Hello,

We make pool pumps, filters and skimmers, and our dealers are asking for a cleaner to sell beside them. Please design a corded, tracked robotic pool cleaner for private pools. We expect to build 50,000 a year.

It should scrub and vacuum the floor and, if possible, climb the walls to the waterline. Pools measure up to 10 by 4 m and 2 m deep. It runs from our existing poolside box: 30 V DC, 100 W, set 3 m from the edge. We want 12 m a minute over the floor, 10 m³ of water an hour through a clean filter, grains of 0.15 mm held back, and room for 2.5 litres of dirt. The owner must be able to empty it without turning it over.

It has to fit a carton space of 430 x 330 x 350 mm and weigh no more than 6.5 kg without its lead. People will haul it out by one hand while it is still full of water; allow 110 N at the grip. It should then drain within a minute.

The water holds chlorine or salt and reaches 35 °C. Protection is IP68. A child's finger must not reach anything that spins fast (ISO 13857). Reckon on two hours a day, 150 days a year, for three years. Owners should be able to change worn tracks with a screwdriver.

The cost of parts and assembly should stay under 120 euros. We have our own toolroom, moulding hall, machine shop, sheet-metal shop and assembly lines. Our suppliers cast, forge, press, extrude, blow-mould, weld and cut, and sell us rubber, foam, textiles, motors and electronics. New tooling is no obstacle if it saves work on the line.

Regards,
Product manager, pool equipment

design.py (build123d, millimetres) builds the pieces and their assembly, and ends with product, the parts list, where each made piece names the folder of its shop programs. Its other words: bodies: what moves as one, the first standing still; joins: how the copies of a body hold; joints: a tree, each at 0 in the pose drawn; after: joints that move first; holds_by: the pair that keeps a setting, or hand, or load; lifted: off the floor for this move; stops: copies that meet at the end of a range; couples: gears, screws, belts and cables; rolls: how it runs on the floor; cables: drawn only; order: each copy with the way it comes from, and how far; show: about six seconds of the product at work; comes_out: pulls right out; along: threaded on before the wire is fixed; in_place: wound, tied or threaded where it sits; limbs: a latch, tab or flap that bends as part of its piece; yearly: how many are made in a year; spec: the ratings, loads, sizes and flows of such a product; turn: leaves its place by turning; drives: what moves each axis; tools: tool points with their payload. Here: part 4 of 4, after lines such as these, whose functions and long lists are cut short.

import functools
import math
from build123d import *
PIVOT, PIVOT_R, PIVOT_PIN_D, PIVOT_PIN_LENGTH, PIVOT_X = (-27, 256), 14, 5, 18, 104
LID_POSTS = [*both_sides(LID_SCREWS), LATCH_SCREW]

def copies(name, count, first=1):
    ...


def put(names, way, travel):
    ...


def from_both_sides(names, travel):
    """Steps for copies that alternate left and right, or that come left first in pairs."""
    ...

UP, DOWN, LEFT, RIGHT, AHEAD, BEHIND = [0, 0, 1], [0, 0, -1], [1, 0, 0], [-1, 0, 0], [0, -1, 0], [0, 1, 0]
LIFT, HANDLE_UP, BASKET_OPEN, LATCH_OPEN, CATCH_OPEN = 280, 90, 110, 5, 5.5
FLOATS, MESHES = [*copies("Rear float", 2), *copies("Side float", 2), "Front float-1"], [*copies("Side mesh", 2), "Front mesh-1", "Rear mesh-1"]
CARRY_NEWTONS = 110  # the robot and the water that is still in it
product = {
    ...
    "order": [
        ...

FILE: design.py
        # bush and cap go on under the bench press: a cap takes up to 1 kN, which the axle brackets don't bear; it stays on its wheel for good
        *({"group": wheel_copy, "steps": [{"put": [wheel_copy]}, put(f"Wheel bush-{k + 1}", [LEFT, RIGHT][1 - k % 2], 40), put(wheel_copy.replace("-", " cap-"), [LEFT, RIGHT][k % 2], 30)]}
          for k, wheel_copy in enumerate(copies("Rear wheel", 2) + copies("Front wheel", 2))),
        {"group": "basket", "steps": [{"put": MESHES}, put("Basket-1", DOWN, 190), put("Intake flap-1", UP, 120)]},
        {"group": "foot", "steps": [{"put": ["Steering foot-1"]}, put("Foot cap-1", DOWN, 20)]},
        {"group": "canister", "steps": [
            {"put": ["Lid-1"]}, put("Handle catch-1", DOWN, 60), {"put": ["Handle-1"], "path": [[0, -2, 0], [0, 0, 80]], "turn": {"at": [0, *PIVOT], "axis": RIGHT, "angle": HANDLE_UP}}, *from_both_sides(copies("Handle pin", 2), 40),
            put("Collar-1", DOWN, 70), put(copies("Lid screw", len(LID_POSTS)), DOWN, 100), put("@basket", DOWN, 60), *from_both_sides(copies("Hinge pin", 2), 30)]},
        {"put": ["Chassis-1"]},
        put(["Brush bush-1", "Shaft bush-1", "Drain flap-1"], LEFT, 30), put(["Brush bush-2", "Shaft bush-2", "Drain flap-2"], RIGHT, 30),
        put("Cross shaft-1", RIGHT, 230), put("@foot", RIGHT, 30), put("Foot washer-1", RIGHT, 30), put("Foot screw-1", RIGHT, 30),
        {"put": ["@motor block"], "path": [[-17, 0, 0], [0, 0, 120]]}, put(copies("Block screw", 3), DOWN, 30),
        *(step for name in ("Pinion", "Shaft washer", "Pinion screw") for step in (put(copies(name, 2), LEFT, 30), put(f"{name}-3", RIGHT, 30))),
        put("Lower shell-1", UP, 190), put(copies("Shell screw", 4), DOWN, 120), put("Strain relief-1", UP, 30),
        put("@top", UP, 170), put(copies("Post screw", 4), UP, 110),
        put("@brush", AHEAD, 110), put("Brush gear-1", LEFT, 40), put("Brush spindle-1", RIGHT, 40),
        *from_both_sides(copies("Axle bracket", 4), 30),
        put([f"Bracket screw-{k}" for k in (1, 2, 5, 6)], LEFT, 40), put([f"Bracket screw-{k}" for k in (3, 4, 7, 8)], RIGHT, 40),
        *(put(f"@{end} wheel-{k}", way, 50) for end in ("Rear", "Front") for k, way in ((1, LEFT), (2, RIGHT))),
        *from_both_sides(copies("Wheel washer", 4), 30), *from_both_sides(copies("Wheel screw", 4), 40),
        {"put": copies("Track", 2), "in_place": "wound"},  # endless: laid round the rear wheel, and walked over the front one's cap
        put("Left side plate-1", LEFT, 50), put("Right side plate-1", RIGHT, 50), put(copies("Plate screw", 2), LEFT, 60), put(copies("Plate screw", 2, 3), RIGHT, 60),
        put("@canister", UP, LIFT),  # with its handle raised, which is folded afterwards
    ],
    "show": [
        {"move": {"drive": 1100, "propeller": 2880}, "seconds": 2.5, "steady": True},
        {"move": {"catch": CATCH_OPEN}, "seconds": 0.2},
        {"move": {"handle": HANDLE_UP}, "seconds": 0.8},
        {"move": {"catch": 0, "canister": LIFT}, "seconds": 1.4},
        {"move": {"latch": LATCH_OPEN}, "seconds": 0.3},
        {"move": {"basket": BASKET_OPEN}, "seconds": 1},
    ],
    "spec": {"size": [370, 290, 300], "grams": 5500, "volts": 30, "watts": 100, "ip": 68,
             "loads": [{"on": "Handle-1", "newtons": CARRY_NEWTONS, "way": [0, -0.67, 0.74], "at": [0, -100, 262]}]},
}
